We sell toys through supermarkets and mail order, and we need a new radio-controlled crash car for children from six years up. It should look like a sports coupe, and its bonnet, doors and rear deck should spring open when it drives into something.

1. Volume is 100,000 cars a year. This is a cheap product and cost matters in every piece. We assemble on our own line, with hand screwdrivers and small presses.
2. The panels open when the front hits a wall or furniture at 0.5 m/s or more. They stay shut when the car starts, stops or turns.
3. The child presses the panels shut one at a time, in any order, with no more than 10 N.
4. The car fits our box: at most 255 mm long, 125 mm wide over everything and 85 mm high. It weighs at most 350 g.
5. It reaches at least 1.3 m/s on a hard floor and turns within a 1 m circle, measured over the body. It clears a 6 mm high object.
6. The wheels straighten when the steering control is released. A parent can correct drift by at least 2.5 degrees either way.
7. It works with our present handset: 27 MHz, charging a built-in 3.6 V pack from four AA cells (6 V, at most 1.5 A) through a 3.5 x 1.35 mm barrel plug. The handset ends the charge after 7 minutes, and the car must then drive for 15 minutes.
8. It survives repeated head-on hits against a wall at 1.5 m/s.
9. A 50 N press on the roof does no damage, and the car can be picked up by any open panel.
10. It meets EN 71-1 and EN 62115. No small part may come off in play, and the pack stays behind screws.
11. Two headlamps light, and an off switch can be reached from outside.

# The design

**What a crash asks of the car**

I plan on 290 g. At 1.5 m/s that is ½ × 0.29 × 1.5² = 0.33 J, and it arrives on every hit. At 0.5 m/s only 36 mJ is left, and that must still release four panels. So the trigger has to be light to move, and something solid must take the rest of a fast hit.

**One slide for four catches**

An electric release would need a crash sensor and an actuator. At the moment of impact the stalled drive motor draws 1.8 A and the steering 0.65 A from a 3 A rail. That leaves about 0.5 A, and the parts cost more than a moulding. Instead, the bumper is screwed to one long slide above the gears, which carries all four catches. Four posts guide it in slots.

The trigger spring has 0.5 mm wire, 5 mm outside diameter and 10 coils, which gives 0.68 N/mm. Compressed from 18.5 to 14 mm it holds 3 N, and 5.8 N after the 4 mm stroke. The catches grip by 1.3 mm and are all free at 2.1 mm. The full stroke takes 4.4 N × 4 mm = 18 mJ, half of what a 0.5 m/s hit brings.

A crash also presses the deck down on its catch. The last part of the stroke therefore drives a ramp under the deck's hook and lifts it clear.

**Shutting panels in any order**

With rigid catches, each closing panel would push the slide back 1.3 mm, which is the whole grip of the other three. So each tooth sits on its own blade, 14.2 mm long, 1.2 mm thick and 3.6 mm high. In acetal at 2,800 MPa a blade gives 1.5 N/mm, or 2 N at 1.3 mm. The trigger spring holds 3 N, so the blade bends and the slide stays. Blade strain is 1.2 %, and acetal stands about 3 % repeatedly.

The deck has the steepest lead-in, 50 degrees. With friction of 0.25 it needs 2 × tan 64° = 4 N over the hook.

**Where the 700 N goes**

After 4 mm the slide's tongue meets the front edge of the chassis. I take 700 N there: 0.31 J stopped within 0.9 mm of give. The path is nearly straight: lip, a web behind the lip, tongue, floor. About 20 mm of tongue bears on a 1.5 mm floor, so 700 / (20 × 1.5) = 23 MPa on average, before the ribs help. ABS yields at about 40 MPa. The web is only 15 mm wide, so the load peaks beside the trigger spring, where a rib stands on each side. The floor alone would see 700 / (8.6 × 1.5) = 54 MPa there, so the ribs' share has to be worked out. A rubber buffer would lower the peak but adds a piece and length, so I leave it out unless that sum demands it. The lip is still about 1 mm ahead of the nose at the end of the stroke, so with 0.9 mm of give a flat wall only just misses the nose; if tests show more give, the lip must grow.

**Hinges that stay captive**

Bonnet and deck hang on goosenecks that reach under the fixed edge to a 2 mm steel pin. They open 40 and 30 degrees. The deck spring has 0.6 mm wire and gives 21 N mm when shut; the bonnet's has 0.4 mm wire and gives about 5.5 N mm.

The doors turn 50 degrees on upright pins, just behind the front wheels. Each pin is pressed into the cabin above the door and stands in an eye of the chassis below. Held only from above, it would put the whole tilting load of a car lifted by its door into one small boss. The door's lower front corner is cut back, since it would swing into the steered tyre.

**Driving: three stages, because two do not fit**

A size 130 motor of 13,000 rpm lies across the car. With 42 mm tyres it needs about 15:1. Two stages would take wheels of 40 teeth, 10.3 mm in radius at module 0.5, and there is only 8.4 mm inside the gearbox below the axle. Three stages, 10:24, 10:30 and 12:26, give 15.6:1 and a largest radius of 7.9 mm.

At rated torque the motor turns 10,540 rpm. That is 676 rpm at the axle, or 1.5 m/s. Stalled, the axle gets 3.7 × 15.6 × 0.92³ = 45 N mm, or 2.1 N at the tyres. Rated torque gives 0.4 N there. Acetal and nylon gears alternate, so unlike plastics run together.

There is no differential. The rear tyres scrub in turns, which I accept for the price.

**Steering without a sensor**

A 1 m circle over the body needs about 17 degrees of lock with this 128.5 mm wheelbase. I give 22. A servo with position feedback would steer in proportion, but it needs a sensor and more electronics. Here a slower 130 motor simply stalls against stops, and a spring brings the wheels back.

The motor turns a toothed sector through 11:1. It gives 2.4 × 11 × 0.92² = 22 N mm there. The centring spring takes about 11 N mm at the middle and 14 at full lock. Its coil is 11 mm in mean diameter and wound up by 140 degrees, so its torque grows little. A lever on the floor, moved from below once its screw is slackened, shifts its middle position by 3.2 degrees at the wheels.

This is the tightest balance in the car. On the way back I estimate 9 N mm of drag against the spring's 11. A warm motor at the end of a run gives about 16 N mm, against up to 14 from the spring. A rolling car should then still reach 20 degrees, but a standing one will hardly turn its wheels until it moves.

**Pack, charge and wiring**

Seven minutes at 1.3 A puts in 150 mAh. Fifteen minutes at a mean of 0.55 A takes 138 mAh. The charge is 4.3 times the one-hour rate of the three high-rate 300 mAh nickel-metal hydride cells, which their maker must confirm. A 50 C cut-out protects a pack that is already full.

One board in the middle of the floor holds receiver, motor bridges, fuses, switch and socket, so switch and socket reach the underside without leads. Motors, pack and lamps plug in. The lamp leads lie in forks on the steering cover, away from wheels and slide. The aerial wire runs across the car to a sill screw.

**Materials and tools for 100,000 a year**

At this volume every plastic piece is injection moulded, mostly with 1.5 mm walls and about a degree of draft. Body, chassis and housings are ABS. The slide and steering links are acetal, which runs dry. Tyres are TPE and the headlamp lenses opal polystyrene.

Axle, stub pins and hinge pins are cold-headed steel with knurls for pressing. The axle gear sits on a 3 mm seat, so it passes freely over the 2.5 mm wheel knurl. Motors, pack, switch, socket, LEDs, gear pins and 40 tapping screws are bought.

**Building it from the floor up**

Wheels, gearbox, bumper with slide, nose and cabin are built as groups. The chassis then takes trim lever, centring spring, steering, drive unit, board and pack, all from above. Rear bumper and sills follow, then the trigger with its spring, the nose and the cabin. Six screws from below hold nose and cabin. Two more hold the nose's wings, under the cabin. A wing of the slide lies over the pack, so cabin, nose and slide come off before the pack can be changed.

**Check against the brief**

1. Volume: met in moulding, 830 hours a year per cavity at about 30 s a shot. Line: screws, presses and plugs suit it, but cementing the panes and soldering the leads must be added, which you have yet to agree to. Cost: not costed; needed before tools are ordered.
2. Opening at 0.5 m/s: to be tested; the trigger takes 18 of the 36 mJ, before friction. Staying shut: met. Full drive force accelerates the car at 7 m/s², which loads a trigger of about 23 g with 0.2 N against 3 N.
3. Shutting force: about 4.5 N at the deck with its spring, to be tested. The bonnet's blade may nudge the slide by up to 0.5 mm of the 1.3 mm grip.
4. Size: met, 230 mm long, 111 mm over the mirrors, about 75 mm high. Mass: met at an estimated 290 g.
5. Speed: 1.5 m/s with the full 3.6 V at the motor; the loss in fuses and bridge has to be measured. Circle: 0.81 m at full lock and 0.87 m at 20 degrees, without tyre scrub; to be tested. Clearance: met, 7.7 mm under the trim screw.
6. Self-centring: to be tested, with little margin; if it fails, motor and spring must both be stronger. Trim: met, 3.2 degrees.
7. Handset and charge: 1.3 A of the 1.5 A allowed, but the peak from fresh AA cells into an empty pack is not worked out yet. Fifteen minutes: not met yet, with only 12 mAh to spare before charging losses. A usual loss of a tenth takes 15, so it would miss: a regulator must hold the charge near 1.5 A, which brings 175 mAh. That is five times the cells' one-hour rate, which their maker must confirm too.
8. Wall at 1.5 m/s: 23 MPa on average in the floor, its peak still open; repeated hits to be tested. A lightly loaded motor may drive the car somewhat faster, and the blow grows with speed. A corner hit bears partly on a thin web of the bumper and needs its own test.
9. Roof: 12.5 N a wheel puts about 40 MPa in the axle and stub pins, whose steel yields above 200 MPa; the body is to be tested. Lifting by a panel: to be tested.
10. Standards: to be tested, above all the cemented mirrors. Pack behind screws: met.
11. Lamps: met, two LEDs at 10 mA. Switch: met, its lever stands 1.3 mm below the floor.

design.py (build123d, millimetres) builds the pieces and their assembly, and ends with product, the parts list, where each made piece names the folder of its shop programs. Its other words: bodies: what moves as one, the first standing still; joins: how the copies of a body hold; joints: a tree, each at 0 in the pose drawn; after: joints that move first; holds_by: the pair that keeps a setting, or hand, or load; stops: copies that meet at the end of a range; loops: pins that close a linkage; couples: gears, screws, belts and cables; followers: pushed along until they touch; rolls: how it runs on the floor; springs: their two ends; cables: drawn only; order: each copy with the way it comes from, and how far; show: about six seconds of the product at work; along: threaded on before the wire is fixed; limbs: a latch, tab or flap that bends as part of its piece; yearly: how many are made in a year; spec: the ratings, loads, sizes and flows of such a product; drives: what moves each axis; tools: tool points with their payload. Part 1 of 3:

FILE: design.py
"""Radio-controlled crash coupe: a knock on the bumper lets bonnet, doors and rear deck spring open."""

import math
from functools import cache

from build123d import *

# The origin is on the floor under the front axle; the nose points to -y, the car's left side is +x.

WALL = 1.5
DRAFT, LEAST_DRAFT = 1, 0.6
GAP = 0.6  # shut line round a moving panel
CEMENT, SEAT_PLAY = 0.05, 0.1  # bond line on a face, and round a peg
RIB_T, RIB_DRAFT = 1, 0.5
SCREW_D, SCREW_PILOT, SCREW_CLEAR, SCREW_DEEP, BOSS_D = 2.2, 1.7, 2.5, 5.8, 4.6  # tapping screw ST2.2
PIN_D, PIN_RUN, PIN_SEAT = 1.5, 1.7, 1.6  # gear pins ISO 2338
HINGE_D, HINGE_RUN, HINGE_TIGHT, PIN_HEAD = 2, 2.2, 1.98, (3.5, 0.8)  # hinge pins; a tight hole takes a knurl

# Wheels
WHEELBASE, TYRE_D, TYRE_W, RIM_D = 128.5, 42, 15.5, 31
AXLE_Z = TYRE_D / 2
FRONT_FACE, REAR_FACE = 46.5, 50.5  # x of the tyres' outer walls
SHOULDER_R, TREAD_COUNT, TREAD_W, TREAD_DEEP = 2.5, 44, 1, 0.5
SPOKES, SPOKE_W, HUB_D, RIM_BORE, NUT_CIRCLE, NUT_D = 5, 3, 9, 25, 5.2, 1.1
SPOKE_FLUTE = (5.2, 11.8, 1.2, 0.3)  # from and to radius, width, depth
RIM_BEAD, TYRE_STRETCH = 0.6, 0.35
HUB_END, HUB_FLOOR = 12.5, 3.5  # from the tyre's outer wall
AXLE_D, AXLE_RUN, AXLE_TIGHT = 2.5, 2.7, 2.48  # a tight hole takes a knurl
SEAT_D, COLLAR = 3, (4.2, 0.8)  # the axle gear's seat is wider than the wheels' knurls, and ends at a collar

# Skin of the upper body: rows of control points from nose to tail, each from the middle out and down the flank
SKIN = (
    ((0, -63.7, 21), (9, -63.5, 21), (17, -62.3, 21), (23, -60.7, 21), (28, -58.9, 21), (32, -57.2, 20), (35.5, -55.5, 19), (38, -54, 17), (40.5, -52, 13), (42.5, -50, 5)),
    ((0, -63.2, 29.5), (9, -63, 29.5), (17, -61.8, 29.5), (23, -60.2, 29.5), (28, -58.4, 29.5), (31.5, -56.9, 29.5), (35, -55, 29), (38, -53, 27.5), (41, -49.5, 23), (43.5, -47.5, 14)),
    ((0, -62.2, 33), (9, -62, 33), (17, -60.8, 33), (23, -59.2, 33), (27.5, -57.4, 33), (31.5, -55.7, 33), (35.5, -53.5, 33), (39.5, -50.5, 32.5), (43, -47, 28), (44.5, -44.5, 19)),
    ((0, -55, 34.5), (9, -55, 34.5), (17, -54, 34), (23, -52.5, 34), (28, -51.5, 34.5), (33, -49.5, 35), (37.5, -47.5, 35.5), (42, -45, 35), (44.5, -42.5, 30), (45.5, -40.5, 21)),
    ((0, -42, 40.5), (10, -42, 40), (18, -41, 39), (23, -40, 39.5), (28, -39.5, 41), (34, -38.5, 42), (40, -37.5, 41), (44.5, -36.5, 38), (45.5, -35.5, 31), (46.5, -35, 22)),
    ((0, -27.5, 46.5), (10, -27.5, 46), (18, -27, 44.5), (24, -26, 45), (29, -26, 47), (35, -26, 48.5), (41.5, -26, 46.5), (46, -26, 42.5), (46.5, -26, 33), (47.5, -26, 22)),
    ((0, -14.5, 50), (10, -14.5, 49.5), (18, -13, 48.5), (25, -12, 48), (30, -12, 50), (35, -12, 52), (41.5, -12, 51.5), (46.5, -12, 47.5), (47, -12, 35), (48, -12, 22)),
    ((0, -7, 51), (10, -7, 51), (19, -4.5, 50.5), (26, -2, 49.5), (31, 0, 50), (36, 1, 51), (41, 1, 51), (46.5, 1, 48), (47, 1, 35), (48, 1, 22)),
    ((0, -3, 53), (10, -2.5, 53), (19, 0, 53), (27.5, 4.5, 52.5), (33.5, 9, 51.5), (37, 11, 49.5), (41, 12, 49), (45.5, 12, 47), (46, 12, 35), (47, 12, 22)),
    ((0, 10, 59), (10, 10.5, 59), (19, 12.5, 58.5), (27.5, 16.5, 58), (34, 20.5, 56), (38, 23, 50), (41, 23, 47.5), (45.5, 23, 46), (46, 23, 35), (46.5, 23, 22)),
    ((0, 27, 65.5), (10, 27.5, 65), (19, 29, 65), (28, 31.5, 64.5), (34, 34.5, 60), (39, 37, 51.5), (42, 37, 48), (46, 37, 46), (46.5, 37, 35), (47, 37, 22)),
    ((0, 44, 72), (10, 44, 71.5), (19, 45, 71), (28, 46.5, 70), (34, 49, 62.5), (39.5, 51, 52.5), (42.5, 51, 48.5), (46.5, 51, 46.5), (47, 51, 35), (48, 51, 22)),
    ((0, 64, 75.5), (10, 64, 75), (19, 64, 74), (28, 64, 72), (33.5, 65, 64), (39.5, 66, 53), (42.5, 66, 49.5), (47.5, 66, 47), (48, 66, 35), (48.5, 66, 22)),
    ((0, 84, 74), (10, 84, 73.5), (19, 84, 72.5), (27.5, 84, 70.5), (33, 84, 63), (38.5, 84, 54), (42.5, 84, 50.5), (48.5, 84, 48), (49, 84, 35), (49.5, 84, 22)),
    ((0, 101, 70), (10, 101, 69.5), (19, 101, 68.5), (27, 101, 67), (32.5, 101, 61.5), (36.5, 101, 54), (42, 101, 52.5), (49.5, 101, 50), (50, 101, 35), (50.5, 101, 22)),
    ((0, 119, 63.5), (10, 119, 63.5), (19, 119, 63), (26, 119, 62), (30.5, 119, 57.5), (35.5, 119, 54), (43, 119, 55), (50, 119, 52), (51, 119, 36), (52, 119, 22)),
    ((0, 137, 57), (10, 137, 57), (18, 137, 56.5), (25, 137, 56), (30, 137, 54), (36, 137, 53.5), (43, 137, 54.5), (50, 137, 52), (51, 137, 36), (52, 137, 22)),
    ((0, 150, 52), (10, 150, 52), (18, 150, 52), (25, 150, 51.5), (30, 149.5, 51.5), (36, 149, 51.5), (42, 148.5, 52.5), (48.5, 148, 51), (49.5, 148, 36), (50.5, 148, 22)),
    ((0, 157, 56.5), (9, 157, 56.5), (17, 156.5, 56), (24, 156, 55), (30, 155.5, 53), (35, 155, 52), (40, 154.5, 52.5), (46, 154, 50), (47.5, 154, 36), (48.5, 154, 22)),
    ((0, 161.5, 56.5), (9, 161.5, 56.5), (17, 161, 56.5), (24, 160.5, 55), (29.5, 160, 53), (34, 159.5, 52), (38.5, 158.5, 51), (42.5, 157.5, 47), (45, 157, 35), (46.5, 157, 21)),
    ((0, 162, 44), (9, 162, 44), (17, 161.5, 44), (24, 161, 44), (29, 160.5, 44), (33, 160.2, 43.5), (36.5, 159.8, 42), (39.5, 159.3, 39), (42.5, 158.8, 30), (44, 158.8, 17)),
    ((0, 163, 24), (9, 163, 24), (17, 162.5, 24), (24, 162, 24), (28.5, 161.7, 24), (32, 161.4, 24), (35, 161, 23), (37.5, 160.7, 21), (39.5, 160.6, 16), (42, 160.5, 6)),
)
SKIN_FOOT, WAIST_Z, SKIN_TOP = 28, 51, 80
BEYOND_X, BEYOND_NOSE, BEYOND_TAIL = 56, -72, 170  # clear of the body
SEAT_RISE, LEDGE_DROP, LEDGE_LAP = 0.3, 1.4, 1.2  # rebate that a pane is cemented in
STEEP_SEAT_RISE, STEEP_LEDGE_DROP = 0.4, 2.2  # the same under the side windows
GROOVE_W, GROOVE_DEEP = 0.6, 0.4

# Outlines on the skin, seen from above; an outline is a list of runs, each a line or a smooth curve
SCREEN_BASE = [(0, -6.8), (12, -5.9), (22, -3.4), (30, 1), (34.8, 7.5), (36.2, 13.5), (35.2, 20), (32, 31), (27.4, 42.6)]
SCREEN_HEAD = [(0, 39), (16, 39.9), (27.4, 42.6)]
SCREEN_HOLE = [(15, 22, 2), (18, 35, 2)]
COWL = [(0, -6), (12, -5), (21.6, -2.6), (29.4, 1.7), (33.6, 7.5), (34.8, 11.7)]
WING_SEAM = [(42.6, 11.7), (BEYOND_X, 4.5)]
BONNET_FRONT = [(0, -40.3), (10, -39.8), (19.5, -38.3)]
BONNET_SIDE = [(19.5, -38.3), (22.5, -28), (26.5, -18), (30, -8), (31.5, 4)]
LID_FRONT = [(0, -54.7), (10, -54), (17, -52.3)]
NOSE_CREASE = [(0, -59.4), (12, -58.4), (22, -55.6)]
ROOF_CREASE = [(0, 43.5), (10, 43.8), (19, 45)]
LAMP = [[(28.4, -49.5), (28.7, -42), (31.3, -34.2), (35.1, -30.3), (39, -28.6), (41.9, -28.8)], [(41.9, -28.8), (40.6, -35.9), (37.1, -43.1), (28.4, -49.5)]]
LAMP_AT, LAMP_D = (35.8, -34.8), 5.6
LED_D, LED_Z, LED_BACK = 3, 38.6, 3.4  # it lies under the lamp's black dot and shines ahead, through the opal lens
LAMP_WINDOW = [(34.2, -35.2, 0.4), (38.6, -37, 0.6), (35.8, -42, 2), (30.4, -46.2, 0.4), (30.6, -41, 2), (32.4, -36.6, 1)]  # in the lens's seat
WINDOW_TOP = [(40.8, 21), (35.8, 32), (32.9, 43.5), (31, 55), (30.4, 72), (30.3, 86), (31, 96.5), (33.2, 101.8), (38.7, 103)]
WINDOW_SILL = [(38.7, 103), (41.3, 80), (41.8, 55), (41.4, 32), (40.8, 21)]
VENT = [(40.6, 107.8, 0.5), (41.4, 104.4, 0.8), (46.8, 100.6, 0.4), (46.6, 105, 1.8)]
DECK_SEAM = [(0, 100), (14, 100.4), (26, 104), (36, 107.6), (41, 111.8), (47, 113.8), (BEYOND_X, 114.3)]
REAR_WINDOW = [(18, 105, 3), (22, 152, 4)]
LOUVRES, LOUVRE_L, LOUVRE_W = (112, 125, 138), 34, 2.4
WIPERS = [((23, -0.8), (2, 1.2)), ((4, -4), (-16, 1.4))]
WIPER_ARMS = [((21.5, -2), (11, 2)), ((5, -5.2), (-7, 0.6))]  # from the pivot to the blade
WIPER_W, WIPER_PIVOT, RELIEF = 1.2, 2.2, 0.9
TAIL_LAMP_AT, TAIL_LAMP_D = (36.5, 159.8, 44.5), 6.4
DOOR_FRONT, DOOR_PANE_Y, DOOR_REAR, DOOR_STEP_Z = 15.7, 27.4, 80, 45.2
NOSE_EDGE = [(BEYOND_NOSE, 29.4), (-18, 32.4)]  # y, z of the nose's lower edge
CABIN_EDGE_Z, DECK_EDGE_Z = 37, 39.4
FRONT_ARCH, REAR_ARCH = (-2.5, 20, 25.6), (127.7, 20.5, 24.3)  # y, z, radius
DOOR_ARCH = (0, AXLE_Z, 26.6)  # takes off the door's lower front corner, which would swing into the steered tyre

# Mirror: x from its peg, height of the middle, half height, half depth
MIRROR_AT, MIRROR_PEG, MIRROR_PEG_L, MIRROR_FOOT = (43.2, 28.8, 45.4), 3, 5.4, 4.2
MIRROR = [(-0.6, 2.4, 1.5, 1.4), (2, 2.7, 2.2, 1.8), (4.4, 3.2, 3.2, 1.9), (7.7, 3.2, 3.6, 2), (10.8, 3.2, 3.4, 1.8), (12.2, 3.2, 2.6, 1.2)]
MIRROR_GLASS = (5, 10.2, 1.1, 5.3, 1)  # from and to in x and z, corner radius

# Front bumper: outlines at their heights, the lip, and the intakes seen from the front
BUMPER = {12: [(0, -62.4), (13, -61.5), (24, -58.8), (34, -53.6), (41, -46.5), (44.6, -37), (46, -26), (46.4, -18)],
          18: [(0, -61.8), (13, -60.9), (24, -58.2), (33.6, -53), (40.4, -46), (44.2, -37), (45.8, -26), (46.3, -18)],
          25: [(0, -62.2), (13, -61.3), (24, -58.6), (33.6, -54), (40.4, -46.6), (44.2, -37), (45.9, -26), (46.4, -18)],
          33: [(0, -63), (13, -62.2), (24, -59.4), (34, -54.7), (40.8, -47.4), (44.6, -37), (46.3, -26), (46.8, -18)]}
LIP = [(0, -68), (13, -66.9), (26, -63.2), (37, -56.8), (43.6, -48.4), (46.6, -38), (47.7, -26), (48.1, -17)]
LIP_EDGE = [(9.9, -1), (10.5, -0.3), (11.7, 0), (13, -0.4), (13.7, -1.2)]  # z, set-back
BUMPER_END, BUMPER_GAP, BUMPER_ARCH = -25.5, 1, (0, 21.5, 26.8)
BUMPER_DIMPLE, BUMPER_DIMPLE_Z = [(41, -46), (42.9, -39.6), (46, -39.6), (46, -46)], (17.4, 21)
CENTRE_INTAKE = [(12.6, 23.4, 0.6), (14.6, 14.9, 0.6)]
SIDE_INTAKE = [(15.6, 23.4, 0.5), (33, 23.4, 3), (40, 14.9, 0.4), (18.6, 14.9, 0.8)]
GRILLE_Z, GRILLE_X, GRILLE_END, GRILLE_T = (14.2, 23.9), 40.8, 42, 1.2
MESH_D, MESH_PITCH, MESH_HOLES = 1.4, 2.4, 11
BUMPER_SCREW = (10, -56, 25.9)  # x, y, z of the joint face
RAM_X, CORNER_WEB = 7.5, (18, 44, 10.1, 11.5)  # webs behind the lip: to the slide's tongue, and to the chassis at the end of the stroke

# Sill, in its own upright plane: y, z
SILL_AT, SILL_YAW, SILL_DEEP = 45.4, 2.5, 3
SILL = [(19, 35, 0.4), (24, 27, 20), (25.4, 8.7, 3.5), (103.8, 8.7, 3), (104.8, 27, 18), (110, 35, 0.4)]
SCOOP = [(27.8, 14.4), (98, 14.4), (87, 25.4), (27.8, 23)]
SCOOP_FLOOR, SCOOP_DEEP = [(28.4, 15.2), (95, 15.2), (89.6, 21), (28.4, 20)], 1.8
SILL_LINE, SILL_CREASE, SILL_FLANGE = [(80, 36), (76, 24), (75, 14.8)], [(86, 25), (106, 25.4)], (32.6, 107, 34.2, 36.6)
SILL_SCREWS, SILL_REACH, SILL_TAB_Z, TAB_T, TAB_W = (33, 100.4), -8.5, 17, 1.7, 5.6
SILL_PROPS, SILL_PROP_Z = [(28.8, -3.7), (93.4, -4.1)], (28, 33.2)  # y and reach of the ribs that lean on the chassis when the car is gripped

# Rear bumper
TAIL = [(0, 162), (20, 161.7), (35, 160.6), (43.8, 158), (48.1, 152.6), (49.8, 145), (50.4, 138)]
TAIL_Z, TAIL_TUCK = (14.5, 38.4), 0.9
TAIL_ARCH = [(157, 38.4), (144.8, 36.6), (151.4, 27, 18), (152, 13)]  # y, z
TAIL_STUB, TAIL_STUB_D = (38, 155.5, 12.5), 3  # under each corner
TAIL_WALL, TAIL_SCREW, TAIL_NOTCH = 2, (26, 153.5), (22.4, 157.3)

# Hinges of bonnet and deck; a is the distance from the pin toward the panel
BONNET_HINGE, BONNET_OPEN = (6.2, 50), 40  # y, z
DECK_HINGE, DECK_OPEN = (87, 67.5), 30
HUB_R, CHEEK_X, EAR_X, HINGE_PIN_L = 2.3, 6.6, 6.85, 19
BONNET_CHEEK_T, DECK_CHEEK_T = 2.4, 3.6
GOOSENECK = [(-3.05, HUB_R, 2.2), (1.4, HUB_R, 2.2), (8.5, -11.9, 2.6), (13.15, -4.6), (13.7, 10)]  # a, z: hub, leg and inside of the neck
BONNET_NECK = [(34, 10), (34, -6.4), (20, -9, 10), (13, -15.5, 10), (3, -18.8, 3)]  # a, z: its outside
DECK_NECK = [(45, 10), (45, -10), (26, -11.5, 10), (16, -19.5, 10), (3.5, -23, 4)]
STOP_RIB = (8, 10)  # a, from and to
BRACKET_Z, BRACKET_X, BRACKET_A, SPRING_LEG = (-5.3, -3.3), 13.3, (-7.5, 4), 7.5

# Door hinges
DOOR_HINGE, DOOR_OPEN = (41.2, 23.2), 50  # x, y; the pin is pressed into the cabin above the door, and stands in an eye of the chassis below it
DOOR_KNUCKLE_Z, DOOR_BOSS_Z, DOOR_BOSS_D, DOOR_CAP_R, DOOR_SWEEP_R = (37.3, 42.5), 42.7, 4.5, 3.4, 8.8
DOOR_PIN_L, DOOR_COLLAR, DOOR_SPIGOT_L, DOOR_PLAY = 9, (3.8, 0.6), 2.6, 0.07
DOOR_JOURNAL_D, DOOR_LEAD_IN, DOOR_COLLAR_Z = 2.5, 0.3, DOOR_KNUCKLE_Z[0] - 0.05  # the pin's knurl is on a thinner end, which passes the door's bore freely
DOOR_JOURNAL_L = DOOR_BOSS_Z - DOOR_COLLAR_Z
DOOR_EYE_D, DOOR_EYE_TOP, DOOR_EYE_FOOT = 4.1, 36.5, [(27.9, 9.5), (25.4, 32.4), (20.5, 35.3)]  # y, z: its underside keeps clear of the tyre
DOOR_ARM_Z, DOOR_TOE = (39.5, 42), (9.4, 19.5)  # radii between which the toe meets its stop on the cabin and, if the door is forced, the screen's tower
DOOR_STOP_D, DOOR_STOP_R, DOOR_STOP_SPARE = 2.8, 11.2, 0.6
DOOR_ARM = [(24.2, 12.6), (30, 14.6), (42, 20.6), (42, 28), (40.6, 30), (40.6, 46), (35.4, 31.1)]
DOOR_PAD = [(39, 20.2), (45.1, 20.2), (45.1, 32), (43, 32), (41.4, 35), (41.4, 71), (39, 71)]  # with the inner wall that stiffens the door
DOOR_SKID, DOOR_FOOT = (35.8, 45.2, 29.3, 30.5), (44.6, 22.8, 2)
DOOR_SPRING_ROOM = [(30, 15), (43.98, 15), (43.98, 26), (39.9, 26.6), (39.9, 27.9), (40.4, 28.4), (40.4, 31), (38.5, 34.5), (30, 34.5)]
DOOR_TAB = (36.8, 38.53, 24.2, 26.2)  # the spring's fixed leg bears on it
# wire, outside radius, turns, leg, degrees of preload when shut
BONNET_SPRING, DECK_SPRING, DOOR_SPRING = (0.4, HUB_R, 6.5, SPRING_LEG, 110), (0.6, HUB_R, 6.5, SPRING_LEG, 80), (0.4, 2.8, 3.5, 2.6, 70)

# Trigger slide and catches
SLIDE_Z, STROKE = (32.5, 34.5), 4
# Each catch is a tooth on a blade of its own, which a closing panel bends back with 1.6 to 2.6 N: the trigger's spring holds 3 N, so the other catches keep their grip.
GRIP, BLADE_L, BLADE_T, BLADE_H, BLADE_AT, BLADE_BEND = 1.3, 14.2, 1.2, 3.6, 2.1, 8  # the blade lies so far behind the tooth's tip; degrees
BONNET_CATCH_Y, DOOR_CATCH, DOOR_CATCH_Z, DECK_CATCH_Y = -34, (39.4, 73.4), (38.2, 41.8), 147.6
HOOK_T, OVERTRAVEL, TOOTH_W = 2.4, 0.4, 5
BONNET_OVERTRAVEL = 1  # its catch dips under the barb before it snaps over
LEAD_IN, DECK_LEAD_IN, DECK_LAND, DECK_HEEL = 35, 50, 0.4, 30  # degrees off the way in; the deck's barb swings in from behind, and needs the wider angle
TRIPPED = GRIP + 0.8  # all four catches are free, with room for play and tolerances
KICK_AT = TRIPPED + 0.1  # a crash presses the deck shut, so the rest of the stroke drives a ramp under the hook's heel and lifts the barb above its catch
SLIDE = [(15, -44), (18.5, -36, 3), (18.5, -24, 4), (21.5, -14, 4), (21.5, 47, 4), (27, 54, 4), (27, 63, 1.5), (43, 65, 2), (43, DOOR_CATCH[1] - 0.8, 1), (DOOR_CATCH[0] - BLADE_L, DOOR_CATCH[1] - 0.8, 1),
         (DOOR_CATCH[0] - BLADE_L, 82, 1), (27, 85, 2), (27, 93, 4), (7, 105, 4), (7, 128, 4), (17, 133, 2), (17, 152.5, 1)]
SLIDE_RIB = [(15.2, -40), (16.6, -36), (16.6, -24), (18.5, -12), (18.5, 48), (23.4, 55), (23.4, 91.5)]
SLIDE_HOLE = [(15.5, -12.5, 3), (15.5, 49, 4), (20.4, 56, 4), (20.4, 88.5, 3)]  # the board's screws and plugs and the lamp leads' forks are reached through it
SLIDE_POSTS, POST_D, SLOT_W = [(10.5, -21), (11.5, 142)], 4.4, 4.8
TONGUE_Y, TONGUE_X, TONGUE_FOOT, TONGUE_TOP, SPRING_Y = -51, 13.5, 9.8, 31, -51.4
WINDOW_X, WASHER_D, TROUGH_Z = 3.2, 7, 19.5
SPRING_Z, SPRING_D, SPRING_WIRE, SPRING_COILS, SPRING_FITTED, SPRING_FREE = 13.8, 5, 0.5, 10, 14, 18.5
RUNNER_T, RUNNER_Z, RUNNER_END, RUNNER_LEAD_IN = 1.2, TONGUE_TOP + 0.1, -53.4, 6  # the spring tips the slide's front up: its bosses run under two ribs of the nose

# Chassis
FLOOR_Z, RIM_Z = (9.5, 11), 14.5
CHASSIS = [(29, TONGUE_Y + STROKE - 0.13, 3), (36, -36, 4), (36, -28.6, 1.5), (20.4, -22.4, 2), (30.6, 0, 4), (20.4, 22.4, 2), (33, 28, 3), (43.2, 28, 0.6), (46, 104, 2), (32.5, 105, 2), (32.5, 147, 2)]
NOSE_SCREW, SCREEN_SCREW, PILLAR_SCREW = (23.5, -43, 30), (27.5, 34.5, 52), (41.4, 93.5, 42)  # x, y, z of the joint face
WING_SCREW, WING_TAB = (24.6, 4.6, 43.8), [(21.6, 1.6, 2.4), (31.4, -2, 0.5), (33, -2, 0.5), (33.6, 2.6, 2), (36.6, 7.4, 0.5), (21.6, 7.6, 2.4)]  # each wing's end is screwed to a post of the steering cover
NOSE_GUSSETS = [(25.5, -31, 44), (14, -44, 37.6)]
BULKHEAD, BULKHEAD_Z = [(29.4, 31.6), (33.6, 29.1), (42.9, 29.1)], 35  # behind each front wheel: carries the door's eye and backs the sill
TOWER_D, TOWER_BORE, TOWER_TOP, PILOT_MOST = 7.4, 5, 2, 7.4
MEMBER_X, MEMBER_T, BUTTRESS_T, CROSS_Z = 15, 1.6, 2.2, 16.1
CRASH_RIB = [(12.4, -46.3), (19.2, -23)]
MEMBER = [(7, -46.3), SLIDE_POSTS[0], (MEMBER_X, -12), (MEMBER_X, 20), SCREEN_SCREW[:2], (22.8, 42), (22.8, 88), (31.4, 105.5), (31.4, 134)]  # from the crash stop to the rear axle
BUTTRESS, BUTTRESS_SIDE = [(30, 134), (14.2, 160.5)], [(133, 10.5), (146, 10.5), (146, 13), (156.6, 13), (159.4, 30.3), (155, 30.3), (137, 18.5), (133, 18.5)]  # backs the rear bumper

# Ribs under the cabin's skin: the ends of the lower edge, and the thickness where it is more than RIB_T
HOOP_FRONT, HOOP_REAR = (BRACKET_X, 40.5, 64.6), (BRACKET_X, DECK_HINGE[0] + sum(STOP_RIB) / 2, 64.5)
COWL_FOOT, DOOR_BRACE = (BRACKET_X, BONNET_HINGE[0], 47.2), (*DOOR_HINGE, 45.5)
CABIN_RIBS = [(HOOP_FRONT, HOOP_REAR), (HOOP_FRONT, (*SCREEN_SCREW[:2], 54)), (HOOP_REAR, (*PILLAR_SCREW[:2], 43.8)), (COWL_FOOT, (*SCREEN_SCREW[:2], 53.6), 1.5),
              (COWL_FOOT, (8, -2.8, 47.2), 1.5), (DOOR_BRACE, (35.4, 14.4, 45.8), 2.2)]
STOP_BRACE = (23.6, 27, 50.5)  # a rib runs from the door's boss over its stop to here

# Gears, module 0.5
MODULE, SHIFT, BACKLASH = 0.5, 0.3, 0.05
PINION_TEETH, FIRST_TEETH, SECOND_TEETH, AXLE_TEETH, SECTOR_TEETH = 10, (24, 10), (30, 12), 26, 46
WHEEL_W, PINION_W, THRUST = 3, 5, 0.5
GEAR_L = THRUST + WHEEL_W + PINION_W
GEAR_PIN_L = 14


def centres(pinion, wheel):
    return MODULE * (pinion + wheel) / 2


# Motor 130, to the sizes of the FA-130 pattern
MOTOR_D, MOTOR_FLATS, MOTOR_L, MOTOR_CAP, MOTOR_TABS, MOTOR_TAB_X = 20.1, 15.1, 25, 5, 4.4, 6.6
MOTOR_SHAFT, MOTOR_SHAFT_L, MOTOR_BOSS, MOTOR_BOSS_H, PINION_BORE = 2, 9, 6.15, 1.7, 1.95
MOTOR_TAIL, MOTOR_TAIL_H = 10, 2.3  # the end bell's boss

# Gearbox
SECOND_Y = WHEELBASE - centres(SECOND_TEETH[1], AXLE_TEETH)
FIRST_Y = SECOND_Y - centres(FIRST_TEETH[1], SECOND_TEETH[0])
MOTOR_Y = FIRST_Y - centres(PINION_TEETH, FIRST_TEETH[0])
MOTOR_X, FIRST_X, SECOND_X, AXLE_GEAR_X, BAY_END = 4, 5.8, 10.6, 14.9, 19.3
AXLE_GEAR_W = BAY_END - AXLE_GEAR_X - 0.4
SEAT_L = AXLE_GEAR_W - COLLAR[1]
BOX_ROOM, BOX_WALL, TUBE_D = 8.4, 1.3, 5.6
BOX_FLANGE, BOX_VENT = (34, 8.2), (-11, -1, 4.5)  # half sizes about the axle; the window over the motor
BOX_SCREWS, BOX_PEGS = [(12.5, 91), *((x, WHEELBASE + y) for x in (29.5, -29.5) for y in (5.3, -5.3))], [(-14, 119), (-4, 119)]

# Steering
KINGPIN_X, KINGPIN_D, KNUCKLE_D, KNUCKLE_H, ARM_L, ARM_T, LOCK = 27.5, 2.6, 4.4, 9.4, 12, 2, 22
STUB_D, STUB_HEAD, KNUCKLE_IN, PIVOT_PLAY = 3.2, (4.8, 0.8), 4, 0.12  # the wheel's knurl is on a thinner end, which passes the bearing freely
TIE_Z, TIE_W, TIE_PEG, ARM_END_R = (17.7, 19.8), 7, 2.8, 2.7
SECTOR_Y, SECTOR_Z, SECTOR_W, SECTOR_SPAN, CRANK_T = 20, 14.9, 2.5, 12, 2  # its crank pin runs in a slot across the tie bar, so the leverage holds to full lock
CRANK_R = SECTOR_Y - ARM_L
STEER_GEAR_Z, STEER_PIN_Z = 14, 11.9
STEER_GEAR_Y = SECTOR_Y + centres(FIRST_TEETH[1], SECTOR_TEETH)
STEER_MOTOR_Y = STEER_GEAR_Y + centres(PINION_TEETH, FIRST_TEETH[0])
COVER_Z = (25.8, 27.8)
COVER = [(22, -12.5, 3), (26, -10, 2), (30.2, -3, 2), (30.2, 3, 2), (21, 13, 6), (17, 24, 6), (17, 49, 3), (9, 55, 3)]
COVER_SCREW, CAP_SCREW_X, CAP_EAR_T = (24, -7.2), 13, 2.5
LEAD_X, LEAD_D, FORK_PEG, LEAD_FORKS = 11.2, 0.8, 1.5, (0, 16)  # forks that keep the lamp leads off wheels and slide, open from above
TRIM_Y, TRIM_PEG, TRIM_TAB, TRIM_ARM_Z, TRIM_RANGE = -5, 9.5, 8, 12.1, 8
CENTRING_WIRE, CENTRING_R, CENTRING_KINK, CENTRING_LEG, CENTRING_PRELOAD, CENTRING_PEG = 0.5, 5.5, 7.5, 10, 140, 2.4
CENTRING_ARM, CENTRING_COILS = 9.5, 3  # the radius of the sector's peg; whole turns
SECTOR_POST, CENTRING_ARBOR, CENTRING_SEAT = 4.9, 9.7, 12.4  # the coil lies on a ring round the sector's post; it is wide, so that its torque grows little toward full lock

# Electrics
BOARD_AT, BOARD_SIZE, BOARD_T, BOARD_HOLE = (-11, 71.5, 19.2), (62, 30), 1.6, 2.4
BOARD_SCREWS = [(x, y) for y in (-11.5, 11.5) for x in (-27.5, 27.5)]
SWITCH_AT, SWITCH_SIZE, SWITCH_LEVER, SWITCH_TRAVEL, SWITCH_PITCH = (14, 1), (12.7, 6.9, 8), (4, 3, 3), 4, 4.7
JACK_AT, JACK_SIZE, JACK_PITCH = (26.5, 1), (6.4, 6.4, 9), 4.4
PLUGS = {"battery": (20.2, -10.6), "steering": (10.5, -11.5), "left lamp": (2, -11.5), "right lamp": (-5.5, -11.5), "drive": (-5, 11.5)}
# pitch, pin, hole, socket (x, y, z), its pocket (x, y, floor) and the plug's top: JST XH for the pack, JST PH for the rest
XH, PH = (2.5, 0.64, 1, (7.4, 5.75, 7), (5.7, 4.1, 2.1), 9.8), (2, 0.5, 0.75, (5.9, 4.5, 6), (4.8, 3.4, 1.2), 8)
SERIES = {plug: XH if plug == "battery" else PH for plug in PLUGS}
AERIAL_AT, COIL_AT, COIL_PITCH = (-28.5, -2), (-22.5, 3.6), 4
CELL_D, CELL_L, PACK_AT = 14.2, 17, (32.9, 64.8)  # three NiMH cells 1/3 AA
PACK_L = 3 * CELL_D
STRAP_SCREW, STRAP_W, PAD_T = PACK_L / 2 + 3.7, 6.2, 1.4


# ---------------------------------------------------------------- outlines and drafted features


def flipped(points):
    return [(-p[0], *p[1:]) for p in points]


def both(half):
    """A run or outline that goes on to the right side."""
    return flipped([p for p in half[::-1] if p[0]]) + list(half)


def sides(*points):
    return [q for p in points for q in (p, (-p[0], *p[1:]))]


def pair(shape):
    return [shape, shape.mirror(Plane.YZ)]


def box_points(x0, x1, y0, y1, r=0):
    return [(x0, y0, r), (x1, y0, r), (x1, y1, r), (x0, y1, r)]


def centred(spot, x, y, r=0):
    return box_points(spot[0] - x / 2, spot[0] + x / 2, spot[1] - y / 2, spot[1] + y / 2, r)


def turned(points, angle, about=(0, 0)):
    c, s = math.cos(math.radians(angle)), math.sin(math.radians(angle))
    return [(about[0] + p[0] * c - p[1] * s, about[1] + p[0] * s + p[1] * c, *p[2:]) for p in points]


def stroke(run, width):
    """The outline of a band along a run of points."""
    ways = [(Vector(*b[:2]) - Vector(*a[:2])).normalized() for a, b in zip(run, run[1:])]
    mitres = [(a + b).cross(Vector(0, 0, width / 2 / (1 + a.dot(b)))) for a, b in zip(ways[:1] + ways, ways + ways[-1:])]
    return [(p[0] + way * m.X, p[1] + way * m.Y) for way in (1, -1) for p, m in zip(run[::way], mitres[::way])]


def corners(points, by):
    """Each corner of the outline grown by so much: place, radius, and the ways in and out."""
    spots = [Vector(p[0], p[1]) for p in points]
    hand = math.copysign(1, sum(a.cross(b).Z for a, b in zip(spots, spots[1:] + spots[:1])))
    for k, p in enumerate(points):
        into, out = (spots[k] - spots[k - 1]).normalized(), (spots[(k + 1) % len(spots)] - spots[k]).normalized()
        radius = p[2] if len(p) > 2 else 0
        yield (spots[k] + (into + out).cross(Vector(0, 0, hand)) * (by / (1 + into.dot(out))),
               radius and max(radius + by * math.copysign(1, hand * into.cross(out).Z), 0.2), into, out)


def outline(points, by=0.0):
    """A closed wire through corners (x, y) or (x, y, radius), or through runs of points."""
    if isinstance(points[0], list):
        spots = [c[0] for c in corners([p for run in points for p in run[:-1]], by)]
        spots, edges = spots + spots[:1], []
        for run in points:
            edges.append(Edge.make_spline(spots[:len(run)]) if len(run) > 2 else Edge.make_line(*spots[:2]))
            spots = spots[len(run) - 1:]
        return Wire(edges)
    ends = []
    for spot, radius, into, out in corners(points, by):
        half = math.radians(into.get_angle(out)) / 2
        ends.append((spot - into * radius * math.tan(half), spot + (out - into).normalized() * radius * (1 / math.cos(half) - 1), spot + out * radius * math.tan(half)) if radius else (spot,))
    edges = []
    for here, there in zip(ends, ends[1:] + ends[:1]):
        edges += [Edge.make_three_point_arc(*here)] if len(here) > 1 else []
        edges.append(Edge.make_line(here[-1], there[0]))
    return Wire(edges)


def closed(*runs):
    """Runs joined by straight lines."""
    out = []
    for run, after in zip(runs, runs[1:] + runs[:1]):
        out += [list(run)] * (len(run) > 1) + [[run[-1], after[0]]] * (run[-1] != after[0])
    return out


def taper(height, draft=DRAFT):
    return abs(height) * math.tan(math.radians(draft))


def slab(points, root, tip, by=0.0, draft=DRAFT, at=Plane.XY):
    """An outline extruded from its root, narrowing toward its tip."""
    if not draft:
        return Solid.extrude(at.offset(root) * Face(outline(points, by)), at.z_dir * (tip - root))
    return Solid.make_loft([at.offset(root) * outline(points, by), at.offset(tip) * outline(points, by - taper(tip - root, draft))], ruled=True)


def post(spot, d, root, tip, draft=DRAFT, at=Plane.XY):
    """A round boss or core pin, d across at its tip."""
    base = Plane(at.from_local_coords((spot[0], spot[1], root)), at.x_dir, at.z_dir * math.copysign(1, tip - root))
    return Solid.make_cone(d / 2 + taper(tip - root, draft), d / 2, abs(tip - root), base) if draft else Solid.make_cylinder(d / 2, abs(tip - root), base)


def pin(spot, d, root, tip, at=Plane.XY):
    return post(spot, d, root, tip, 0, at)


def pilot(spot, mouth, way, deep=SCREW_DEEP, at=Plane.XY):
    """The hole for a tapping screw, with its lead-in."""
    base = Plane(at.from_local_coords((spot[0], spot[1], mouth)), at.x_dir, at.z_dir * way)
    return spun([(0, 0), (SCREW_D / 2 + 0.1, 0), (SCREW_PILOT / 2 + taper(deep, 0.3), 0.4), (SCREW_PILOT / 2 - taper(deep, 0.3), deep), (0, deep)], base)


def spun(points, at=Plane.XY):
    """A half section (r, z) turned about z."""
    return at * Solid.revolve(Plane.XZ * Face(outline(points)), 360, Axis.Z)


def across(points, x0=-60, x1=60):
    """A side view (y, z) drawn out across the car."""
    return slab(points, x0, x1, draft=0, at=Plane.YZ)


ALONG = Plane((0, 0, 0), (1, 0, 0), (0, -1, 0))  # a front view (x, z); its heights are -y


# ---------------------------------------------------------------- the skin


def blended(points, steps=3):
    """Places and tangents along the cubic B-spline of these control points."""
    points = [points[0] * 2 - points[1], *points, points[-1] * 2 - points[-2]]
    out = []
    for k in range((len(points) - 3) * steps + 1):
        i = min(k // steps, len(points) - 4)
        t, (a, b, c, d) = k / steps - i, points[i:i + 4]
        out.append(((a * (1 - t) ** 3 + b * (3 * t ** 3 - 6 * t * t + 4) + c * (-3 * t ** 3 + 3 * t * t + 3 * t + 1) + d * t ** 3) / 6,
                    (c - a) + (a - b * 2 + c) * 2 * t + (d - c * 3 + b * 3 - a) * t * t))
    return out


@cache
def skin_solid(depth):
    rows = [blended([Vector(p) for p in both(row)]) for row in SKIN]
    grid = [[place - sideways.cross(lengthways).normalized() * depth
             for (place, lengthways), (sideways, _) in zip(blended([p for p, _ in column]), blended([t for _, t in column]))] for column in zip(*rows)]
    sheet = Face.make_surface_from_array_of_points([list(row) for row in zip(*grid)], tol=0.03, min_deg=3, max_deg=3)
    top = sheet.split(Plane.XY.offset(SKIN_FOOT - depth))
    top = max(top, key=lambda f: f.area) if isinstance(top, list) else top
    return Solid(Shell([top, Face(top.outer_wire())]))


def outer(rise=0.0):
    """All that lies under the skin, raised by so much."""
    return skin_solid(0).moved(Pos(0, 0, rise))


def inner(rise=0.0):
    return skin_solid(WALL).moved(Pos(0, 0, rise))


@cache
def shell():
    return outer() - inner()


def under(points, by=0.0, draft=0.0):
    """All that lies under an outline on the skin; with draft it narrows upward, and has its size at the waist."""
    return slab(points, SKIN_FOOT + 1, SKIN_TOP, by + taper(WAIST_Z - SKIN_FOOT - 1, draft), draft)


def common(first, *others):
    for other in others:
        first = Part(first.intersect(other).solids())
    return first


def hung(shape):
    """A boss or rib cut off inside the skin's wall."""
    return common(shape, outer(-WALL / 2))


def rib(a, b, thick=RIB_T):
    """A blade that hangs from above, with its lower edge from a to b."""
    low, run = min(a[2], b[2]) - 1, Vector(b) - Vector(a)
    return slab(stroke([a, b], thick), SKIN_TOP, low, taper(SKIN_TOP - low, RIB_DRAFT), RIB_DRAFT).split(Plane(a, z_dir=run.cross(Vector(0, 0, 1)).cross(run)))


def ledge(points, drop=LEDGE_DROP):
    return hung(under(points, LEDGE_LAP)) - inner(-drop)


def rebate(points, rise=SEAT_RISE):
    return under(points, 1.5 * SEAT_PLAY) - inner(rise)


def pane(points, rise=SEAT_RISE):
    return common(under(points), outer()) - inner(rise + CEMENT)


def groove(run):
    return under(closed(run, [(x, y + GROOVE_W) for x, y in run[::-1]])) - outer(-GROOVE_DEEP)


def relief(points, rise=RELIEF):
    return common(under(points), outer(rise)) - outer(-rise / 2)


def arch(y, z, radius):
    return pin((0, 0), 2 * radius, -60, 60, Plane((0, y, z), (0, 0, -1), (1, 0, 0)))


def below(z):
    return across(box_points(BEYOND_NOSE, BEYOND_TAIL, 0, z))


WINDSCREEN = closed(both(SCREEN_BASE), both(SCREEN_HEAD)[::-1])
BONNET = closed(both(BONNET_FRONT), BONNET_SIDE, flipped(BONNET_SIDE)[::-1])
SIDE_WINDOW = [WINDOW_TOP, WINDOW_SILL]
DECK = closed(both(DECK_SEAM), sides((BEYOND_X, BEYOND_TAIL)))


def other_side(runs):
    return [flipped(run) for run in runs]


def door_room(by):
    """The left door's share of the body, grown by so much."""
    x, y = DOOR_HINGE
    draft = -math.copysign(LEAST_DRAFT, by)
    upper = under(closed(WINDOW_TOP, [(BEYOND_X, WINDOW_TOP[-1][1]), (BEYOND_X, y)]), by + GAP / 4)
    lower = slab(box_points(x - 3, 55, DOOR_FRONT - 2 * by, DOOR_REAR + 3), SKIN_FOOT + 2, DOOR_STEP_Z + by * 0.7, draft=0)
    ahead = across([(0, 0), (DOOR_REAR + by + taper(DOOR_STEP_Z, draft), 0), (DOOR_REAR + by - taper(SKIN_TOP + 1 - DOOR_STEP_Z, draft), SKIN_TOP + 1), (0, SKIN_TOP + 1)])
    return common(upper - pin(DOOR_HINGE, 2 * (DOOR_CAP_R + GAP / 2 - by), SKIN_FOOT, SKIN_TOP + 1) + lower, ahead)


def hinge_plane(hinge, way):
    """Side view (a, z) about a panel's hinge; way is -1 for a panel ahead of it."""
    return Plane((0, *hinge), (0, way, 0), (way, 0, 0))


def gooseneck(hinge, way, neck, thick):
    """Two cheeks that reach under the fixed edge to the hinge pin, and the bar that the spring presses."""
    at = hinge_plane(hinge, way)
    side_view = slab(GOOSENECK + neck, -2 * CHEEK_X, 2 * CHEEK_X, draft=0, at=at)
    with BuildPart() as arms:
        add(pair(slab(box_points(CHEEK_X - thick, CHEEK_X, hinge[0] - 50, hinge[0] + 50), hinge[1] + 11, hinge[1] - 24, 0.1, LEAST_DRAFT)))
        add(slab([(HUB_R - 0.14, 10), (HUB_R + 0.06, -SPRING_LEG - 1.5), (HUB_R + 1.42, -SPRING_LEG - 1.5), (HUB_R + 1.62, 10)], 1 - CHEEK_X, CHEEK_X - 1, draft=0, at=at))
        add(side_view, mode=Mode.INTERSECT)
        add(outer(-WALL / 2), mode=Mode.INTERSECT)
    return arms.part


def stop_rib(hinge, way, opening):
    """The cabin's cross rib, which the legs of the open lid meet."""
    (a0, z0, _), (a1, z1, _) = turned(GOOSENECK[1:3], opening)
    foot = [(a, z0 + (z1 - z0) * (a - a0) / (a1 - a0) + 0.03) for a in STOP_RIB]
    return slab([*foot, (STOP_RIB[1] + 0.15, 10), (STOP_RIB[0] - 0.15, 10)], -BRACKET_X, BRACKET_X, draft=0, at=hinge_plane(hinge, way))


def neck_room(hinge):
    """Where the gooseneck passes under the shut line."""
    return common(slab(box_points(-2 * CHEEK_X, 2 * CHEEK_X, hinge[0] - 20, hinge[0] + 20), hinge[1] - 23, hinge[1] + 12, draft=0), inner(-0.3))


def hinge_bore(hinge, d=HINGE_RUN, reach=60):
    return pin(hinge, d, -reach, reach, Plane.YZ)


def run_of(rise, angle):
    return rise * math.tan(math.radians(angle))


BARB_Z = SLIDE_Z[0] - 0.1
SHOULDER_Z, BONNET_SHOULDER_Z = SLIDE_Z[1] + OVERTRAVEL, SLIDE_Z[1] + BONNET_OVERTRAVEL  # meets the slide when the panel is pressed home
BONNET_HOOK = [(GRIP, BARB_Z), (GRIP + 0.1, BONNET_SHOULDER_Z), (8, BONNET_SHOULDER_Z), (8.6, 62), (-3.7, 62), (-3.2, BARB_Z + 0.6), (-1.4, BARB_Z - 2.8), (GRIP - run_of(2.8, LEAD_IN), BARB_Z - 2.8)]
HEEL_Y, HEEL_Z = GRIP - run_of(3, DECK_LEAD_IN) - 0.8, BARB_Z - DECK_LAND - 3


def heel(z):
    return HEEL_Y - run_of(z - HEEL_Z, DECK_HEEL), z


DECK_HOOK = [(HEEL_Y + 0.8, HEEL_Z), (GRIP, BARB_Z - DECK_LAND), (GRIP + 1.2, 62), (-11.5, 62), (-11, SHOULDER_Z), heel(SHOULDER_Z), heel(HEEL_Z)]


def hook(y, side_view):
    """The leg whose barb lies under the tooth of the catch at y."""
    leg = across([(y + a, z) for a, z in side_view], -2, 2)
    return hung(common(leg, slab(box_points(-HOOK_T / 2, HOOK_T / 2, y - 15, y + 15), 63, SLIDE_Z[0] - 6, 0.3, LEAST_DRAFT)))


def hook_notch(y, reach=60, top=SHOULDER_Z):
    return across(box_points(y - 0.5, y + STROKE, BARB_Z, top), -3, reach)


# ---------------------------------------------------------------- body panels


def make_nose():
    with BuildPart() as nose:
        add(shell())
        add(under(both([*WING_SEAM, (BEYOND_X, BEYOND_NOSE)]), -GAP / 4), mode=Mode.INTERSECT)
        add([across([*NOSE_EDGE, (NOSE_EDGE[1][0], 0), (NOSE_EDGE[0][0], 0)]), arch(*FRONT_ARCH)], mode=Mode.SUBTRACT)
        add([hung(slab(tab, 55, WING_SCREW[2], 0.1, LEAST_DRAFT)) for tab in (WING_TAB, flipped(WING_TAB))])
        tabs = across(box_points(-4, 10, 0, WING_SCREW[2] + TAB_T))
        add(under(WINDSCREEN, GAP / 2, -LEAST_DRAFT) - tabs, mode=Mode.SUBTRACT)
        add(under(BONNET, GAP / 2) - tabs, mode=Mode.SUBTRACT)
        add([pin(spot, SCREW_CLEAR, spot[2], spot[2] + TAB_T) for spot in sides(WING_SCREW)], mode=Mode.SUBTRACT)
        for lamp in (LAMP, other_side(LAMP)):
            add(ledge(lamp))
            add(rebate(lamp), mode=Mode.SUBTRACT)
        add([pin(spot, LAMP_D + 2 * SEAT_PLAY, SKIN_FOOT, SKIN_TOP) for spot in sides(LAMP_AT)], mode=Mode.SUBTRACT)
        add(pair(under(LAMP_WINDOW)), mode=Mode.SUBTRACT)
        add([groove(both(LID_FRONT)), groove(both(NOSE_CREASE))], mode=Mode.SUBTRACT)
        for start, end in zip(sides((LID_FRONT[-1][0] - 0.4, LID_FRONT[-1][1] + 0.1)), sides((BONNET_FRONT[-1][0] - 0.6, BONNET_FRONT[-1][1] + 1))):
            add(under(stroke([start, end], GROOVE_W)) - outer(-GROOVE_DEEP - 0.1), mode=Mode.SUBTRACT)
        add([hung(half) for end in NOSE_GUSSETS for half in pair(rib((*NOSE_SCREW[:2], NOSE_SCREW[2] + 1.3), end, 0.8))])
        runner = across([(BEYOND_NOSE, RUNNER_Z), (RUNNER_END, RUNNER_Z, 1), (RUNNER_END + RUNNER_LEAD_IN, RUNNER_Z + RUNNER_LEAD_IN), (BEYOND_NOSE, RUNNER_Z + RUNNER_LEAD_IN)])
        add([hung(common(rib((x, BEYOND_NOSE, TONGUE_TOP), (x, 0, TONGUE_TOP), RUNNER_T), runner)) for x, _, _ in sides(BUMPER_SCREW)])
        for spot in sides(NOSE_SCREW):
            add(hung(post(spot, BOSS_D, 45, spot[2])))
            add(pilot(spot, spot[2], 1, SCREW_DEEP + 0.8), mode=Mode.SUBTRACT)
    return nose.part


def make_bonnet(side_cored=True):
    with BuildPart() as bonnet:
        add(shell())
        add(under(BONNET, -GAP / 2), mode=Mode.INTERSECT)
        add([gooseneck(BONNET_HINGE, -1, BONNET_NECK, BONNET_CHEEK_T), hook(BONNET_CATCH_Y, BONNET_HOOK)])
        add(under(WINDSCREEN, GAP, -LEAST_DRAFT) - neck_room(BONNET_HINGE), mode=Mode.SUBTRACT)
        if side_cored:
            add([hinge_bore(BONNET_HINGE), hook_notch(BONNET_CATCH_Y, top=BONNET_SHOULDER_Z)], mode=Mode.SUBTRACT)
    return bonnet.part


def bracket_screws(hinge):
    return sides((BRACKET_X, hinge[0], hinge[1] + BRACKET_Z[1]))


def toe_angle():
    """The way from the hinge along the toe of the open door."""
    x, y = SCREEN_SCREW[0] - DOOR_HINGE[0], SCREEN_SCREW[1] - DOOR_HINGE[1]
    return math.degrees(math.atan2(y, x) + math.asin((TOWER_D / 2 + 0.17 + DOOR_STOP_SPARE) / math.hypot(x, y)))


def door_toe():
    return turned([(radius, 0) for radius in DOOR_TOE], toe_angle() + DOOR_OPEN, DOOR_HINGE)

def make_cabin():
    stop = (*turned([(DOOR_STOP_R, -DOOR_STOP_D / 2 - 0.02)], toe_angle(), DOOR_HINGE)[0], DOOR_BRACE[2])
    bosses = sides(SCREEN_SCREW, PILLAR_SCREW) + bracket_screws(BONNET_HINGE) + bracket_screws(DECK_HINGE)
    with BuildPart() as frame:
        add([post(spot, BOSS_D, SKIN_TOP, spot[2]) for spot in bosses])
        add([half for ends in (*CABIN_RIBS, (DOOR_BRACE, stop, 1.6), (stop, STOP_BRACE, 1.4)) for half in pair(rib(*ends))])
        add([rib(*sides(HOOP_FRONT)), stop_rib(BONNET_HINGE, -1, BONNET_OPEN), stop_rib(DECK_HINGE, 1, DECK_OPEN)])
        add([post(spot, DOOR_BOSS_D, SKIN_TOP, DOOR_BOSS_Z, RIB_DRAFT) for spot in sides(DOOR_HINGE)])
        add([post(spot, DOOR_STOP_D, SKIN_TOP, DOOR_ARM_Z[0], RIB_DRAFT) for spot in sides(stop)])
        add(pair(slab(box_points(*DOOR_TAB), 55, DOOR_ARM_Z[1] + 0.25, draft=LEAST_DRAFT)))
    with BuildPart() as cabin:
        add(shell())
        add(ledge(WINDSCREEN))
        add(under(closed(both(COWL), WING_SEAM, sides((BEYOND_X, WHEELBASE)), flipped(WING_SEAM)[::-1]), -GAP / 4, LEAST_DRAFT), mode=Mode.INTERSECT)
        add(under(DECK, GAP / 2, -LEAST_DRAFT), mode=Mode.SUBTRACT)
        add([below(CABIN_EDGE_Z), arch(*FRONT_ARCH), arch(*REAR_ARCH)], mode=Mode.SUBTRACT)
        for window in (SIDE_WINDOW, other_side(SIDE_WINDOW)):
            add(common(ledge(window, STEEP_LEDGE_DROP), across(box_points(DOOR_REAR + GAP, 110, 0, SKIN_TOP))))
        add(pair(door_room(GAP / 2)), mode=Mode.SUBTRACT)
        add(pair(post(DOOR_HINGE, 2 * DOOR_SWEEP_R, SKIN_FOOT, DOOR_STEP_Z + GAP * 0.35, LEAST_DRAFT)), mode=Mode.SUBTRACT)
        add(hung(frame.part))
        add([pin(spot, HINGE_TIGHT, DOOR_BOSS_Z, DOOR_KNUCKLE_Z[0] + DOOR_PIN_L + 0.25) for spot in sides(DOOR_HINGE)], mode=Mode.SUBTRACT)
        add(rebate(WINDSCREEN), mode=Mode.SUBTRACT)
        for window in (SIDE_WINDOW, other_side(SIDE_WINDOW)):
            add(common(rebate(window, STEEP_SEAT_RISE), across(box_points(DOOR_REAR - 2, 110, 0, SKIN_TOP))), mode=Mode.SUBTRACT)
        add([under(both(SCREEN_HOLE)), *pair(under(VENT)), groove(both(ROOF_CREASE))], mode=Mode.SUBTRACT)
        add([pilot(spot, spot[2], 1, PILOT_MOST if spot in sides(SCREEN_SCREW) else SCREW_DEEP) for spot in bosses], mode=Mode.SUBTRACT)
    return cabin.part


def make_windscreen():
    with BuildPart() as screen:
        add(pane(WINDSCREEN))
        add([relief(stroke(wiper, WIPER_W)) for wiper in WIPERS])
        add([relief(stroke(arm, WIPER_W - 0.2), RELIEF + 0.3) for arm in WIPER_ARMS])
        add([relief(centred(pivot, WIPER_PIVOT, WIPER_PIVOT, WIPER_PIVOT / 2 - 0.1), RELIEF + 0.6) for pivot, _ in WIPER_ARMS])
    return screen.part


def side_pane(y0, y1):
    with BuildPart() as glass:
        add(pane(SIDE_WINDOW, STEEP_SEAT_RISE + CEMENT))
        add(across(box_points(y0, y1, 0, SKIN_TOP)), mode=Mode.INTERSECT)
        add(pin(MIRROR_AT, MIRROR_FOOT + 0.2, SKIN_FOOT, SKIN_TOP), mode=Mode.SUBTRACT)
    return glass.part


def make_left_door_pane():
    return side_pane(DOOR_PANE_Y, DOOR_REAR - GAP / 2)


def make_left_quarter_pane():
    return side_pane(DOOR_REAR + GAP / 2, 110)


@cache
def make_left_door():
    x, y = DOOR_HINGE
    catch_x, catch_y = DOOR_CATCH
    low, high = DOOR_KNUCKLE_Z
    sill_top, bearing = SILL[0][1], (DOOR_JOURNAL_D + DOOR_PLAY) / 2
    with BuildPart() as door:
        add(shell())
        add(common(ledge(SIDE_WINDOW, STEEP_LEDGE_DROP), across(box_points(DOOR_PANE_Y - 0.8, 110, 0, SKIN_TOP))))
        add(hung(slab(DOOR_PAD, 52, DOOR_ARM_Z[0], draft=LEAST_DRAFT)))  # carries arm and mirror
        add(door_room(-GAP / 2), mode=Mode.INTERSECT)
        add([below(CABIN_EDGE_Z), arch(*DOOR_ARCH)], mode=Mode.SUBTRACT)
        add(hung(slab(box_points(catch_x - 1, 47.6, catch_y - 3.4, catch_y - 1), 53, DOOR_CATCH_Z[0], draft=LEAST_DRAFT)))  # catch rib
        add(common(rebate(SIDE_WINDOW, STEEP_SEAT_RISE), across(box_points(DOOR_PANE_Y - 2, 110, 0, SKIN_TOP))), mode=Mode.SUBTRACT)
        add(under(closed([(a - 1.8, b) for a, b in WINDOW_SILL], [(25, WINDOW_SILL[-1][1]), (25, WINDOW_SILL[0][1])]), draft=-LEAST_DRAFT), mode=Mode.SUBTRACT)
        add(slab([(catch_x + 1.6, catch_y - 3), (catch_x + 1.6, catch_y - 1.3), (catch_x - 0.1, catch_y - 1.3), (catch_x - 0.1, catch_y + GRIP),
                  (catch_x - 2.5, catch_y + GRIP - run_of(2.4, LEAD_IN)), (catch_x - 2.5, catch_y - 3)], *DOOR_CATCH_Z, draft=LEAST_DRAFT))  # catch finger
        add(slab(DOOR_SPRING_ROOM, DOOR_ARM_Z[1], SKIN_TOP, draft=-LEAST_DRAFT), mode=Mode.SUBTRACT)
        add(Solid.extrude(Pos(0, 0, DOOR_ARM_Z[0]) * Face(outline(DOOR_ARM + door_toe())), (0.03, -0.05, DOOR_ARM_Z[1] - DOOR_ARM_Z[0])))  # the arm leans for draft
        add(slab([(x - 2.4, y - 2.4, 2.35), (x + 3.5, y - 2.4), (x + 3.5, y + 4), (x - 2.4, y + 4)], DOOR_ARM_Z[0] + 1, high, draft=0))  # the spring's seat
        add(pin(DOOR_HINGE, DOOR_BOSS_D, low, DOOR_ARM_Z[1]))  # knuckle
        add(slab(box_points(*DOOR_SKID), DOOR_ARM_Z[0] + 0.5, sill_top + 0.2, draft=LEAST_DRAFT))  # the sill carries an open door on it
        add(post(DOOR_FOOT, DOOR_FOOT[2], DOOR_ARM_Z[0] + 0.5, sill_top + 0.4))
        add(spun([(0, low), (bearing + DOOR_LEAD_IN, low), (bearing, low + DOOR_LEAD_IN), (bearing + taper(high - low, 0.3), high), (0, high)], Plane((x, y, 0))), mode=Mode.SUBTRACT)  # the pin's bore
        add(slab(box_points(x, 47, y - 1, MIRROR_AT[1] - 0.6), MIRROR_AT[2], 52, draft=-LEAST_DRAFT), mode=Mode.SUBTRACT)
        add([post(MIRROR_AT, MIRROR_FOOT + 0.2, SKIN_TOP, MIRROR_AT[2], LEAST_DRAFT), post(MIRROR_AT, MIRROR_PEG + SEAT_PLAY / 2, MIRROR_AT[2], DOOR_ARM_Z[0], RIB_DRAFT)], mode=Mode.SUBTRACT)
    return door.part


def make_left_mirror():
    with BuildPart() as mirror_head:
        for x, z, tall, deep in MIRROR:
            half = [(tall - 0.1, -deep, 0.7 * deep), (tall, 0), (tall - 0.1, deep, 0.7 * deep)]
            with BuildSketch(Plane((x, 0, z), (0, 0, 1), (1, 0, 0))):
                add(Face(outline(both(half))))
        loft()
        add(spun([(0, -MIRROR_PEG_L), (MIRROR_PEG / 2 - 0.3, -MIRROR_PEG_L), (MIRROR_PEG / 2, 0.4 - MIRROR_PEG_L), (MIRROR_PEG / 2, 0), (MIRROR_FOOT / 2, 0), (MIRROR_FOOT / 2, 5.2, 1.5), (0, 5.2)]))
        add(slab(box_points(*MIRROR_GLASS), -3, -0.4, draft=3, at=ALONG), mode=Mode.SUBTRACT)  # the glass's recess
    return mirror_head.part


def tail_lamp_bore(way):
    x, y, z = TAIL_LAMP_AT
    return pin((way * x, z), TAIL_LAMP_D + 2 * SEAT_PLAY, 8 - y, -y - 40, ALONG)


def make_deck(side_cored=True):
    with BuildPart() as deck:
        add(shell())
        add([below(DECK_EDGE_Z), arch(*REAR_ARCH)], mode=Mode.SUBTRACT)
        add(ledge(both(REAR_WINDOW)))
        add([gooseneck(DECK_HINGE, 1, DECK_NECK, DECK_CHEEK_T), hook(DECK_CATCH_Y, DECK_HOOK)])
        add(under(closed(both(DECK_SEAM), sides((BEYOND_X, BEYOND_NOSE))), GAP / 2, -LEAST_DRAFT) - neck_room(DECK_HINGE), mode=Mode.SUBTRACT)
        add(rebate(both(REAR_WINDOW)), mode=Mode.SUBTRACT)
        if side_cored:
            add([hinge_bore(DECK_HINGE), hook_notch(DECK_CATCH_Y), tail_lamp_bore(1), tail_lamp_bore(-1)], mode=Mode.SUBTRACT)
    return deck.part


def make_rear_pane():
    with BuildPart() as glass:
        add(pane(both(REAR_WINDOW)))
        add([relief(stroke(sides((-LOUVRE_L / 2, y)), LOUVRE_W)) for y in LOUVRES])
    return glass.part


def make_left_lens():
    with BuildPart() as lens:
        add(pane(LAMP))
        add(pin(LAMP_AT, LAMP_D + 3 * SEAT_PLAY, SKIN_FOOT, SKIN_TOP), mode=Mode.SUBTRACT)
    return lens.part
